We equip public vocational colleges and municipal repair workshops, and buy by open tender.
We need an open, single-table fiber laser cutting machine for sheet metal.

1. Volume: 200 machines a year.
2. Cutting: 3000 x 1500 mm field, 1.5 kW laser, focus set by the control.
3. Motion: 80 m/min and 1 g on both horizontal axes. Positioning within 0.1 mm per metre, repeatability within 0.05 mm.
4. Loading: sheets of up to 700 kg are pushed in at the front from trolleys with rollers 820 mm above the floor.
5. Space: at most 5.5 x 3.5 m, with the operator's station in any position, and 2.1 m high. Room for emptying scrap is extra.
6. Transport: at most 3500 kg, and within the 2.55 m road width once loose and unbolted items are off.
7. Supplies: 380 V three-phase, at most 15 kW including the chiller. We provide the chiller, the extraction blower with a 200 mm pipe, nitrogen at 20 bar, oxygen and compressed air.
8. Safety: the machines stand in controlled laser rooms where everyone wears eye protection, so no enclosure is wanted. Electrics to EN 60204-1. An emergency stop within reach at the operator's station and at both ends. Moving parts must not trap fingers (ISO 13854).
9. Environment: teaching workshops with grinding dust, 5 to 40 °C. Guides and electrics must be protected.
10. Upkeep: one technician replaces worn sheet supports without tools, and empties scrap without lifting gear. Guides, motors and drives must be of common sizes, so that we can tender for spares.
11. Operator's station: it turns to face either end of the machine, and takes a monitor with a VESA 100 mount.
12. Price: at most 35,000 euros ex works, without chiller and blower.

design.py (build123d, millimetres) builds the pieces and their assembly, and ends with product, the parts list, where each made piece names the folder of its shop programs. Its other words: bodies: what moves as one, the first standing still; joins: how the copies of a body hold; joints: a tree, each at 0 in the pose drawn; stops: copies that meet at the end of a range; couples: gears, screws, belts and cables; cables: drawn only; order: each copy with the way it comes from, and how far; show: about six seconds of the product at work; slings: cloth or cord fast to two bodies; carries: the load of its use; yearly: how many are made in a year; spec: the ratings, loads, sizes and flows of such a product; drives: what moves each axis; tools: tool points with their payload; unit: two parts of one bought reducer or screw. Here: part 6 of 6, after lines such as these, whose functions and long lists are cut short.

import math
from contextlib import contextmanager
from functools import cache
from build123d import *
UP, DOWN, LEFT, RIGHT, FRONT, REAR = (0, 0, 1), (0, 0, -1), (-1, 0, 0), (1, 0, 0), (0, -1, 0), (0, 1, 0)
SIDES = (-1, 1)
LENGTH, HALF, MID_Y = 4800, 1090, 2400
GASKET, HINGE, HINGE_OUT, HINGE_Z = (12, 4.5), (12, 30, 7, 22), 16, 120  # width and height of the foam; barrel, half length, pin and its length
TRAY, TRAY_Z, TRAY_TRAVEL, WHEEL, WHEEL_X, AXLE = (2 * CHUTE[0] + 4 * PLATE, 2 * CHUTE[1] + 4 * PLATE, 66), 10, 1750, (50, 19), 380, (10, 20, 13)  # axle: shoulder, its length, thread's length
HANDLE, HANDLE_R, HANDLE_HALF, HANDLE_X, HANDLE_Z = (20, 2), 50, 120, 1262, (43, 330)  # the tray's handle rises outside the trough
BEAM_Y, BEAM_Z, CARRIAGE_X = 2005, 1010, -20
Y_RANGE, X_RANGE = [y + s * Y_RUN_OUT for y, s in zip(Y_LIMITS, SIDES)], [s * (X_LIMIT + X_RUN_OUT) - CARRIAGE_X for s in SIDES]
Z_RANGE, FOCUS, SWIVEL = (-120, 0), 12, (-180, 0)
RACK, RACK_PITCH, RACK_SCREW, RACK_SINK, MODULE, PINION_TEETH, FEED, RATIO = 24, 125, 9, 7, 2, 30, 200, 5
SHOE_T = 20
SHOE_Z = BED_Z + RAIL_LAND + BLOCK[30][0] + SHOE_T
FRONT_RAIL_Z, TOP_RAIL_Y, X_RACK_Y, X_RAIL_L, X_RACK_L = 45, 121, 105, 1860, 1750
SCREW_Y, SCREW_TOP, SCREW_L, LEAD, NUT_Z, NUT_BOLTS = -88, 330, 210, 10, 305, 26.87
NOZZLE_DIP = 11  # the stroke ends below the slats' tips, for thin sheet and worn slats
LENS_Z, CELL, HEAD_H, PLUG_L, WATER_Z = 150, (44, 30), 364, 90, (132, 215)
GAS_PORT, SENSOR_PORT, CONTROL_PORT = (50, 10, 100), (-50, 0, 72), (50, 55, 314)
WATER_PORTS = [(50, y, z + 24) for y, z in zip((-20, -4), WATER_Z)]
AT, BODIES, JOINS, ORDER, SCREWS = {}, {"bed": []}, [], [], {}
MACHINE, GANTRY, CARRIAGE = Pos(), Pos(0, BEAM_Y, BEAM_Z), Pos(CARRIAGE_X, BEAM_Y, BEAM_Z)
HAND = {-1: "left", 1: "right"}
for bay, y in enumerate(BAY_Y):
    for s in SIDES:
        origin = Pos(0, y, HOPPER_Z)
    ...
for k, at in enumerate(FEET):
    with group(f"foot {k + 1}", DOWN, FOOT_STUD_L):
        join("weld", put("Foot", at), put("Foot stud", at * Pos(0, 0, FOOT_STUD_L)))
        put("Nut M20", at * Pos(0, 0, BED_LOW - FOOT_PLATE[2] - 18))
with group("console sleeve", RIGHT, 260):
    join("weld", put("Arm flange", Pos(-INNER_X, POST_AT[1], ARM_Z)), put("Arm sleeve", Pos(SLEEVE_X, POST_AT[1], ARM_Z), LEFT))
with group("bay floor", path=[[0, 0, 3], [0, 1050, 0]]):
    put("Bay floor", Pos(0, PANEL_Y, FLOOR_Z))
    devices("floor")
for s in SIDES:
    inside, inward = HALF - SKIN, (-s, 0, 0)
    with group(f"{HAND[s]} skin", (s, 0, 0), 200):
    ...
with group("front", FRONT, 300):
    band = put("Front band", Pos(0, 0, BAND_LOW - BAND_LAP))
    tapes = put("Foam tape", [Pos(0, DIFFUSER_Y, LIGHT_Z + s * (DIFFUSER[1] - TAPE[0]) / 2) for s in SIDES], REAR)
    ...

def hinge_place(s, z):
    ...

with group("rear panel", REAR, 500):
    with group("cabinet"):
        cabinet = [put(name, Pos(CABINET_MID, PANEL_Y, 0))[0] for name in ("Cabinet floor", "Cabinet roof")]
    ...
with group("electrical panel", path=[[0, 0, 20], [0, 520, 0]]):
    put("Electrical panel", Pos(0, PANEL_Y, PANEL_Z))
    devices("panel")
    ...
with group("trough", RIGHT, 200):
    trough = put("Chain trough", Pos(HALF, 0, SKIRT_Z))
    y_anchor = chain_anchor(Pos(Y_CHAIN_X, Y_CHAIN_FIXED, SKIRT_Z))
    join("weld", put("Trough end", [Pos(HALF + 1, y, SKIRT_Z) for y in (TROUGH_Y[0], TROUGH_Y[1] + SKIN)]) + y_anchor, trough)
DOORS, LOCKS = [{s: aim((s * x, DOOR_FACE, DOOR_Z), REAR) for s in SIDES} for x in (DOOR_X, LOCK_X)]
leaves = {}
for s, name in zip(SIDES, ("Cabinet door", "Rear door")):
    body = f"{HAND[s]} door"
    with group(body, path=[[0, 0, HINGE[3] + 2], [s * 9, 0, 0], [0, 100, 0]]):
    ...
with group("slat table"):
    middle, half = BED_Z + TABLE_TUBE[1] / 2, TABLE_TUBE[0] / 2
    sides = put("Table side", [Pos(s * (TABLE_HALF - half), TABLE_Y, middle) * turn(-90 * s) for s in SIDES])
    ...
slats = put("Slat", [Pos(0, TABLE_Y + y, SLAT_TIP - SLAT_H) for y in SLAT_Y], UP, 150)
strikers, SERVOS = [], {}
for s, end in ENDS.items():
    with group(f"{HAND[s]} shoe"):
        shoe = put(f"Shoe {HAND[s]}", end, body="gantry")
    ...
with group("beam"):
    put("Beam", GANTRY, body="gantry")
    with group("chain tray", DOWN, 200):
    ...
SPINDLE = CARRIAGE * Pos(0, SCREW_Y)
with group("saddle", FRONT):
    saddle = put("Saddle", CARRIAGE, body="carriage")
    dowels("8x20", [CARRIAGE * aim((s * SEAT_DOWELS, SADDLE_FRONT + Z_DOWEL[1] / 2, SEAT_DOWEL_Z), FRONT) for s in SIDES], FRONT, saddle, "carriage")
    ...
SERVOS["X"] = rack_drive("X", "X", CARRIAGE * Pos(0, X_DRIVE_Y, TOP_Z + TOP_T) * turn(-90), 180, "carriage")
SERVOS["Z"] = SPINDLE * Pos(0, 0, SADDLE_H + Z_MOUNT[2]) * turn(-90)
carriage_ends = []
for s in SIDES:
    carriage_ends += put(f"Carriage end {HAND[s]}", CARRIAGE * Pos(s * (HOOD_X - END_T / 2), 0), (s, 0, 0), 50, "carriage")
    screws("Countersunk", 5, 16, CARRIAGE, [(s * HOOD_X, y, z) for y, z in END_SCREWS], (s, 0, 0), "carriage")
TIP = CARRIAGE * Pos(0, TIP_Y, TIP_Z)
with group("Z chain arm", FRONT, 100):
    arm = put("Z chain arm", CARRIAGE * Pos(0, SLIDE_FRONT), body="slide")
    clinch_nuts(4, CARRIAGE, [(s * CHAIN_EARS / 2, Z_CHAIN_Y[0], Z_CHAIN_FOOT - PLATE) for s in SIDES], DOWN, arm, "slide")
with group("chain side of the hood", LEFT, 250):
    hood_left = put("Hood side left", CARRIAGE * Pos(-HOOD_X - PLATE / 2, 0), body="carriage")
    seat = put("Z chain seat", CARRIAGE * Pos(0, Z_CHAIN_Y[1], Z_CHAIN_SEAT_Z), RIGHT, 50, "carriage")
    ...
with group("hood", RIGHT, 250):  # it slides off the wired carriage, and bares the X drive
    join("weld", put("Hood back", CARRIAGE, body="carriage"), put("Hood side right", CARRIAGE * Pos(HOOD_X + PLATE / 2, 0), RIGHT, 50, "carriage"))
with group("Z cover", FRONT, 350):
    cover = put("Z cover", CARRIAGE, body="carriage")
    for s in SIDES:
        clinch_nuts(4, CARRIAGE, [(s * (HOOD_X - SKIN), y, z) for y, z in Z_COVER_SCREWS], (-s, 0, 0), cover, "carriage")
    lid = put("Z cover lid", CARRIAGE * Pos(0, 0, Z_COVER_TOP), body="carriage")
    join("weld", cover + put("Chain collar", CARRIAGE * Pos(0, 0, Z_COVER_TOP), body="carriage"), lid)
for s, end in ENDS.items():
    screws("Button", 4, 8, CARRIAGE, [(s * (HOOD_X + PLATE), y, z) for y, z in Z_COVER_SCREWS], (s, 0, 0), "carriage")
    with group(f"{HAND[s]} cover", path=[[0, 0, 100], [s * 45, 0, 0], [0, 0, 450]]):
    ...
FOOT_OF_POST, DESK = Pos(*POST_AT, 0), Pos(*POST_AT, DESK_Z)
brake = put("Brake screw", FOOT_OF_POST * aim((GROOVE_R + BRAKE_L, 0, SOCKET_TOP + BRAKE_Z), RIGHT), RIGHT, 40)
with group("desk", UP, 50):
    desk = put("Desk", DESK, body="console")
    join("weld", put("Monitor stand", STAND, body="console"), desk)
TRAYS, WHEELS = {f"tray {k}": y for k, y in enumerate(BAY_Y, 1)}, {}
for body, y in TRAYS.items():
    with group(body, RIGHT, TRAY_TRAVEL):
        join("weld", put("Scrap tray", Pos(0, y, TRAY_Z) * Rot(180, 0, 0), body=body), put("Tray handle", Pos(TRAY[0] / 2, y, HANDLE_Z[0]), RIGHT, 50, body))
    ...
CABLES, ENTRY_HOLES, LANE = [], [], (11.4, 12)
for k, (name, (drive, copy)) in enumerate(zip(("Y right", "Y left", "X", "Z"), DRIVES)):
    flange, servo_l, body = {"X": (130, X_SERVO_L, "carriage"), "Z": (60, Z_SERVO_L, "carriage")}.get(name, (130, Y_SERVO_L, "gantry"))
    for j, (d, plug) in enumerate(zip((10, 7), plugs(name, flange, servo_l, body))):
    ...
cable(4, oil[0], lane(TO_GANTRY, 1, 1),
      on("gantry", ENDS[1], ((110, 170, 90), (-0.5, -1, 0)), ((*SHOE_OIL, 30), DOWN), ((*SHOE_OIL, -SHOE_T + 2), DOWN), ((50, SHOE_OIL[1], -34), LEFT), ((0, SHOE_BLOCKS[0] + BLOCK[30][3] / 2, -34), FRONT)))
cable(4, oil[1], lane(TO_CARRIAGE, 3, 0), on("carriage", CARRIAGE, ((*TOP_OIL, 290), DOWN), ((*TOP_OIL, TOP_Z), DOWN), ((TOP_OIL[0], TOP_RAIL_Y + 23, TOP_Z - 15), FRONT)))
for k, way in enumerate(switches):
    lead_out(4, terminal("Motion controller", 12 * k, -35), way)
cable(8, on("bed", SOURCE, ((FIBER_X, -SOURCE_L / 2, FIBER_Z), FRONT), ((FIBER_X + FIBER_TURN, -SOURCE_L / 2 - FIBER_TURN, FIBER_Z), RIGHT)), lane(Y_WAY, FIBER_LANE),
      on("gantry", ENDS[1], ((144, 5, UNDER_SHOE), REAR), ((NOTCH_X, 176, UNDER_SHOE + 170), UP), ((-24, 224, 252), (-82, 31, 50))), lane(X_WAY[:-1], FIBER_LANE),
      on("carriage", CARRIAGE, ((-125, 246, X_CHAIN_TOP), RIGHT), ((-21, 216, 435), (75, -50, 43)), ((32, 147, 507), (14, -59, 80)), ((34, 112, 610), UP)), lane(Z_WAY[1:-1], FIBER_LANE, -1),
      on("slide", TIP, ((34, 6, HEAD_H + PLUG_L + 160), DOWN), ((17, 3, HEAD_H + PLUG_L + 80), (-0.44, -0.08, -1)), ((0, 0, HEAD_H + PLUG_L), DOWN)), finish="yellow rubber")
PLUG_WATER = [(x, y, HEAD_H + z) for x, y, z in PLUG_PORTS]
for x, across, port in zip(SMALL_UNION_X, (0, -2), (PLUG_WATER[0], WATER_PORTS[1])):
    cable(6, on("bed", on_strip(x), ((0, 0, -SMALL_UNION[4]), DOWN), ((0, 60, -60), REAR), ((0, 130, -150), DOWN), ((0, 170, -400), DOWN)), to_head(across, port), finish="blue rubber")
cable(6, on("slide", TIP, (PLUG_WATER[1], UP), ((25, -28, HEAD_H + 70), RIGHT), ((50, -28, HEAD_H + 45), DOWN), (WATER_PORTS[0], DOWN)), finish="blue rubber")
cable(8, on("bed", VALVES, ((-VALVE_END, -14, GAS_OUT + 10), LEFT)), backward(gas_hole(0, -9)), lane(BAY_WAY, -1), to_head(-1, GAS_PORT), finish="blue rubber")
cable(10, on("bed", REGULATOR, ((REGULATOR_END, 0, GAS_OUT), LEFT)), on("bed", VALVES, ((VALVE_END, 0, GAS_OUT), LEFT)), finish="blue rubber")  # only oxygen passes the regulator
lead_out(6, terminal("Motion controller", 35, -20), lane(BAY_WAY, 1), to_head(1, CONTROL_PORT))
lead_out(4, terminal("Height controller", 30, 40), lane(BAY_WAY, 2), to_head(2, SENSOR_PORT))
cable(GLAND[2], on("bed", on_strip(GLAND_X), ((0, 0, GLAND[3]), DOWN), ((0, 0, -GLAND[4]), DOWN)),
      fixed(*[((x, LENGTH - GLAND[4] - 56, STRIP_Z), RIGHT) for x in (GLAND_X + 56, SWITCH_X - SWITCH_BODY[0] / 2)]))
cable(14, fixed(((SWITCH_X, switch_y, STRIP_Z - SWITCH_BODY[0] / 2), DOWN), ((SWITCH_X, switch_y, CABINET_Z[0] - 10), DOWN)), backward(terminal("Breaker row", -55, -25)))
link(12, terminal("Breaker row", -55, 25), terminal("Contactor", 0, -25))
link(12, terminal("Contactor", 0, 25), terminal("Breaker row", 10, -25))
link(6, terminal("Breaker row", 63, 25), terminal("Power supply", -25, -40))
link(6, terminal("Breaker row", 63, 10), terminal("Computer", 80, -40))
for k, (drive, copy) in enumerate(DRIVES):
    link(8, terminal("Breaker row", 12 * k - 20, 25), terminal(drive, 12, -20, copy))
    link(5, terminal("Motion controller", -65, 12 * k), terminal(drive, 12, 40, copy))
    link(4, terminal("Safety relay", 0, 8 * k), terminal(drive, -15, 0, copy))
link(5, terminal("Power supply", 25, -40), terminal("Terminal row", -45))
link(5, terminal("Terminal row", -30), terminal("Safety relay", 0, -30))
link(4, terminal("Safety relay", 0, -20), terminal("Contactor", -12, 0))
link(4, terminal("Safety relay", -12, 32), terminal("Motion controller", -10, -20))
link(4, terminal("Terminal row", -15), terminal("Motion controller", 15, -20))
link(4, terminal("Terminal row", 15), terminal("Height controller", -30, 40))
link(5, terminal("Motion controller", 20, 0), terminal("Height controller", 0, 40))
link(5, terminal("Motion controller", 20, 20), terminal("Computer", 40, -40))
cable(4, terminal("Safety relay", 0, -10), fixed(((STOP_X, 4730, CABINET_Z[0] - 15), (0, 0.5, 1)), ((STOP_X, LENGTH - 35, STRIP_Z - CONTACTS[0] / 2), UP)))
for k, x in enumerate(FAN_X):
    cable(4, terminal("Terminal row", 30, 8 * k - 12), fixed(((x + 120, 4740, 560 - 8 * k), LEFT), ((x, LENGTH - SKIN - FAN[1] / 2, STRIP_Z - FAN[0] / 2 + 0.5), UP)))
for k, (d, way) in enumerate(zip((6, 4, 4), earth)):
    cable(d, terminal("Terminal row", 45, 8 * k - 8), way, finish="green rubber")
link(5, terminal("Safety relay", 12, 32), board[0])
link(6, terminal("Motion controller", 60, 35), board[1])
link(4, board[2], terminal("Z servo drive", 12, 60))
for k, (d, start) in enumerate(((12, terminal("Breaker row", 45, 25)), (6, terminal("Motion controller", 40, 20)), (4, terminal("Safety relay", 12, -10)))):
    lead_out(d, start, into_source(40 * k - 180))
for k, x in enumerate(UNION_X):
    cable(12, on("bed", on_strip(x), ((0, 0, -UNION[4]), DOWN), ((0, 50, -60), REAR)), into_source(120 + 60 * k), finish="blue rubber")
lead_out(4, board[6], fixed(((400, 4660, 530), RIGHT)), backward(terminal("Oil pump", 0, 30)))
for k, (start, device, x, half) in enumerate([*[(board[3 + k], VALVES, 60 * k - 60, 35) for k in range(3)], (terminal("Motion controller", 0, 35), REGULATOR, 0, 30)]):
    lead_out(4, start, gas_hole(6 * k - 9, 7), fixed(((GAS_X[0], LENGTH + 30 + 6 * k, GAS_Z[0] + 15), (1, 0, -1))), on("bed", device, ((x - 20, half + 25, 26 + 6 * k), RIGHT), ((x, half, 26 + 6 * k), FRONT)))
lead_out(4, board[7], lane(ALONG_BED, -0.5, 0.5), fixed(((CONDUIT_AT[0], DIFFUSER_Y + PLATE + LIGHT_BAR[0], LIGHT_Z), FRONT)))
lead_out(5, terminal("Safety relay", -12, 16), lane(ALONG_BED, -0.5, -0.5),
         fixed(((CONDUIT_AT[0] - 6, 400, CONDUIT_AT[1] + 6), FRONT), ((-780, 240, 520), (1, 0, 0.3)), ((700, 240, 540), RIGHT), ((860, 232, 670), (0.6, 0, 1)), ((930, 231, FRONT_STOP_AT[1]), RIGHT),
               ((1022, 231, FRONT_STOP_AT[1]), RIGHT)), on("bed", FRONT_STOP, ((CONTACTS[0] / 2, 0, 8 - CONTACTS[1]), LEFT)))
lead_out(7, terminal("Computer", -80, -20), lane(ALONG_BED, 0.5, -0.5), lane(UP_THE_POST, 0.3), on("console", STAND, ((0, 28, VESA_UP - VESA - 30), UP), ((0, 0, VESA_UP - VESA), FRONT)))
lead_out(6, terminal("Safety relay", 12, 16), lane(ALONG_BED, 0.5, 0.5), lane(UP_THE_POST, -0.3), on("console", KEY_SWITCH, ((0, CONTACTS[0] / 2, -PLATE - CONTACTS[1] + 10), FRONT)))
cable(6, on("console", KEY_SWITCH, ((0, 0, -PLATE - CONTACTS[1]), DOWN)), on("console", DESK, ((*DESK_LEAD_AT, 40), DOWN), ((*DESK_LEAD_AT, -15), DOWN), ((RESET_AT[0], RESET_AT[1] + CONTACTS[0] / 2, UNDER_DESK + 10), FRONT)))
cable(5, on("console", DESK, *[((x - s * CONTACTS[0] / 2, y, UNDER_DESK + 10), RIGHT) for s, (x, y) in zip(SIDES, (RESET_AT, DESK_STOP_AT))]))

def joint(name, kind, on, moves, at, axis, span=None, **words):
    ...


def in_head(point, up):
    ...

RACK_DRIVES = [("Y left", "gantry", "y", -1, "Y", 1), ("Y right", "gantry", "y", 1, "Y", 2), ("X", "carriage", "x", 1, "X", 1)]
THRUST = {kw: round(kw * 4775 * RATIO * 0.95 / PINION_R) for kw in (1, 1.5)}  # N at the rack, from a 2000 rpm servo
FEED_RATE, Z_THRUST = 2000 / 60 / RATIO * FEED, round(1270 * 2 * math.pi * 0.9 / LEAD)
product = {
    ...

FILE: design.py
    "joints": [
        joint("y", "slide", "bed", "gantry", Pos(0, BEAM_Y, SHOE_Z - SHOE_T), REAR, Y_RANGE),
        joint("x", "slide", "gantry", "carriage", CARRIAGE * Pos(0, 0, FRONT_RAIL_Z), RIGHT, X_RANGE),
        joint("z", "slide", "carriage", "slide", SPINDLE * Pos(0, 0, NUT_Z), UP, Z_RANGE),
        joint("focus", "slide", "slide", "lens", TIP * Pos(0, 0, LENS_Z), UP, (-FOCUS, FOCUS)),
        joint("swivel", "hinge", "bed", "console", DESK, UP, SWIVEL, holds_by=[brake[0], "Swivel pivot-1"]),
        joint("Z screw", "hinge", "carriage", "Z screw", SPINDLE * Pos(0, 0, SCREW_TOP), UP),
        *[joint(f"{name} {part}", "hinge", on, f"{name} {part}", SERVOS[name], UP) for name, on, *_ in RACK_DRIVES for part in ("pinion", "rotor")],
        *[joint(f"{HAND[s]} lock", "hinge", f"{HAND[s]} door", f"{HAND[s]} lock", LOCKS[s], REAR, holds_by=[f"Lock barrel-{k}", f"Lock tongue-{k}"]) for k, s in enumerate(SIDES, 1)],
        *[joint(f"{HAND[s]} door", "hinge", "bed", f"{HAND[s]} door", hinge_place(s, HINGE_Z), (0, 0, -s), (0, 180), after={f"{HAND[s]} lock": 90}, lifts_off=True, holds_by="hand") for s in SIDES],
        # Nothing fastens a scrap tray: it stands on the floor between its runners, and is rolled right out
        *[joint(tray, "slide", "bed", tray, Pos(0, y, HANDLE_Z[0]), RIGHT, (0, TRAY_TRAVEL), comes_out=True, lifts_off=True, loose=True) for tray, y in TRAYS.items()],
        *[joint(wheel, "hinge", tray, wheel, at, REAR) for wheel, (tray, at) in WHEELS.items()],
    ],
    "couples": [
        *[{"follows": f"{name} pinion", "drive": drive, "ratio": way * 360 / FEED, "between": [f"{axis} pinion-{k}", f"{axis} rack-{k}"], "unit": True} for name, _, drive, way, axis, k in RACK_DRIVES],
        *[{"follows": f"{name} rotor", "drive": f"{name} pinion", "ratio": RATIO, "between": [f"Reducer input-{k}", f"Reducer output-{k}"], "unit": True} for k, (name, *_) in enumerate(RACK_DRIVES, 1)],
        {"follows": "Z screw", "drive": "z", "ratio": -360 / LEAD, "between": ["Ball screw-1", "Ball nut-1"], "unit": True},
    ],
    "stops": [
        *[{"joint": "y", "at": at, "between": [f"Striker-{k}", f"Buffer-{k}"]} for k, at in enumerate(Y_RANGE, 1)],
        *[{"joint": "x", "at": at, "between": [end, f"Buffer-{k}"]} for k, (at, end) in enumerate(zip(X_RANGE, carriage_ends), 5)],
        *[{"joint": "z", "at": at, "between": ["Nut housing-1", f"Z buffer-{k}"]} for k, at in enumerate(Z_RANGE[::-1], 1)],
        *[{"joint": "focus", "at": s * FOCUS, "between": ["Focus cell-1", "Head body-1"]} for s in SIDES],
        *[{"joint": "swivel", "at": at, "between": ["Swivel pivot-1", "Stop pin-1"]} for at in SWIVEL],
        *[{"joint": f"{HAND[s]} door", "at": 180, "between": leaves[s] + panel} for s in SIDES],
        *[{"joint": tray, "at": 0, "between": [f"Scrap tray-{k}", f"Tray stop-{k}"]} for k, tray in enumerate(TRAYS, 1)],
    ],
    "slings": [
        *[[copy, "bed", "gantry"] for copy in ("Y bellows front-1", "Y bellows front-2", "Y bellows rear-1", "Y bellows rear-2", "Y chain-1")],
        *[[copy, "gantry", "carriage"] for copy in ("X bellows left-1", "X bellows right-1", "X chain-1")],
        ["Z chain-1", "carriage", "slide"],
    ],
    "drives": [
        *[{"joint": "y", "by": [f"Y servo stator-{k}", f"Y servo rotor-{k}"], "rated": THRUST[1.5], "peak": 3 * THRUST[1.5], "speed": FEED_RATE} for k in (1, 2)],
        {"joint": "x", "by": ["X servo stator-1", "X servo rotor-1"], "rated": THRUST[1], "peak": 3 * THRUST[1], "speed": FEED_RATE},
        {"joint": "z", "by": ["Z servo stator-1", "Z servo rotor-1"], "rated": Z_THRUST, "peak": 3 * Z_THRUST, "speed": 3000 / 60 * LEAD, "brake": True},
        {"joint": "focus", "by": ["Head body-1", "Focus cell-1"], "rated": 30, "peak": 60, "speed": 100},
    ],
    "tools": [{"on": "Nozzle-1", "at": list(TIP.position), "payload_kg": 0}],

    # 380 V 3-phase, 40 A, 5 x 6 mm2: gland, main switch, main breaker, contactor, C 16 breaker, then the X and both Y drives (16 A peak each, leads 4 x 2.5 mm2).
    # 220 V: behind the contactor by the C 16 to the Z drive (9 A peak, 4 x 1.5 mm2) and by the C 32 to the laser source (23 A, 3 x 6 mm2); ahead of it by the C 6 to computer and power supply.
    # 24 V, 6.5 A: power supply, fuse terminals of 2 A, then motion controller, height controller and both fans; a fuse terminal of 6.3 A, then the safety relay and, by an instant contact, the interface board (2.9 A, own fuse 4 A).
    # Earth: from the terminal row to a stud of its own in the bed, the rear panel and the cabinet's door; each motor's lead has an earth core.
    # Each servo has a power lead and an encoder lead to its drive; the Z power lead also carries the brake's pair, which the board switches through the Z drive's terminals.
    # The six proximity switches, the focus motor (24 V and RS485), the regulator and the source's enable go to the motion controller, the nozzle's probe to the height controller.
    # The board switches brake, three gas valves, oil pump and light bar. The computer's lead feeds the monitor.
    # The stop buttons on the desk, at the loading end and at the rear open both channels of the safety relay: stop category 1 of IEC 60204-1.
    # Its instant contacts open the source's interlock, take the 24 V from the board (the Z brake falls in, the gas shuts) and signal the controller, which brakes X and Y under power.
    # 0.5 s later the delayed ones drop the contactor and the drives' torque. Only the reset button on the desk closes it again.
    # The console's lead also carries the pairs of reset button and key switch; the key lies in the source's interlock.
    "cables": CABLES,
    "order": ORDER,
    "carries": [{"on": slats, "newtons": 7000}],
    "show": [
        {"light": True, "seconds": 0.2},
        {"move": {"y": -500, "x": -350, "swivel": -20}, "seconds": 0.9},
        {"move": {"z": Z_RANGE[0] + NOZZLE_DIP + 4, "focus": -6}, "seconds": 0.5},
        {"move": {"x": 450}, "seconds": 0.9},
        {"move": {"y": 1050}, "seconds": 1.4},
        {"move": {"x": -350}, "seconds": 0.9},
        {"move": {"y": -500}, "seconds": 1.4},
        {"move": {"z": 0, "focus": 0}, "seconds": 0.4},
    ],
    # The watts include the chiller, which stands apart, as the blower does, and is left out
    "spec": {"grams": 3000000, "size": [None, LENGTH, None], "volts": 380, "watts": 15000, "mates": [["Monitor stand-1", "VESA 100"]],
             "flows": [{"of": "nitrogen", "bar": 20, "in": in_head(GAS_PORT, -3), "out": in_head((0, 0, 0), 1), "bore": 1.4},
                       {"of": "water", "bar": 4, "in": in_head(WATER_PORTS[0], -3), "out": in_head(WATER_PORTS[1], -3), "bore": 4},
                       {"of": "water", "bar": 4, "in": in_head(PLUG_WATER[0], -3), "out": in_head(PLUG_WATER[1], -3), "bore": 4}]},
}
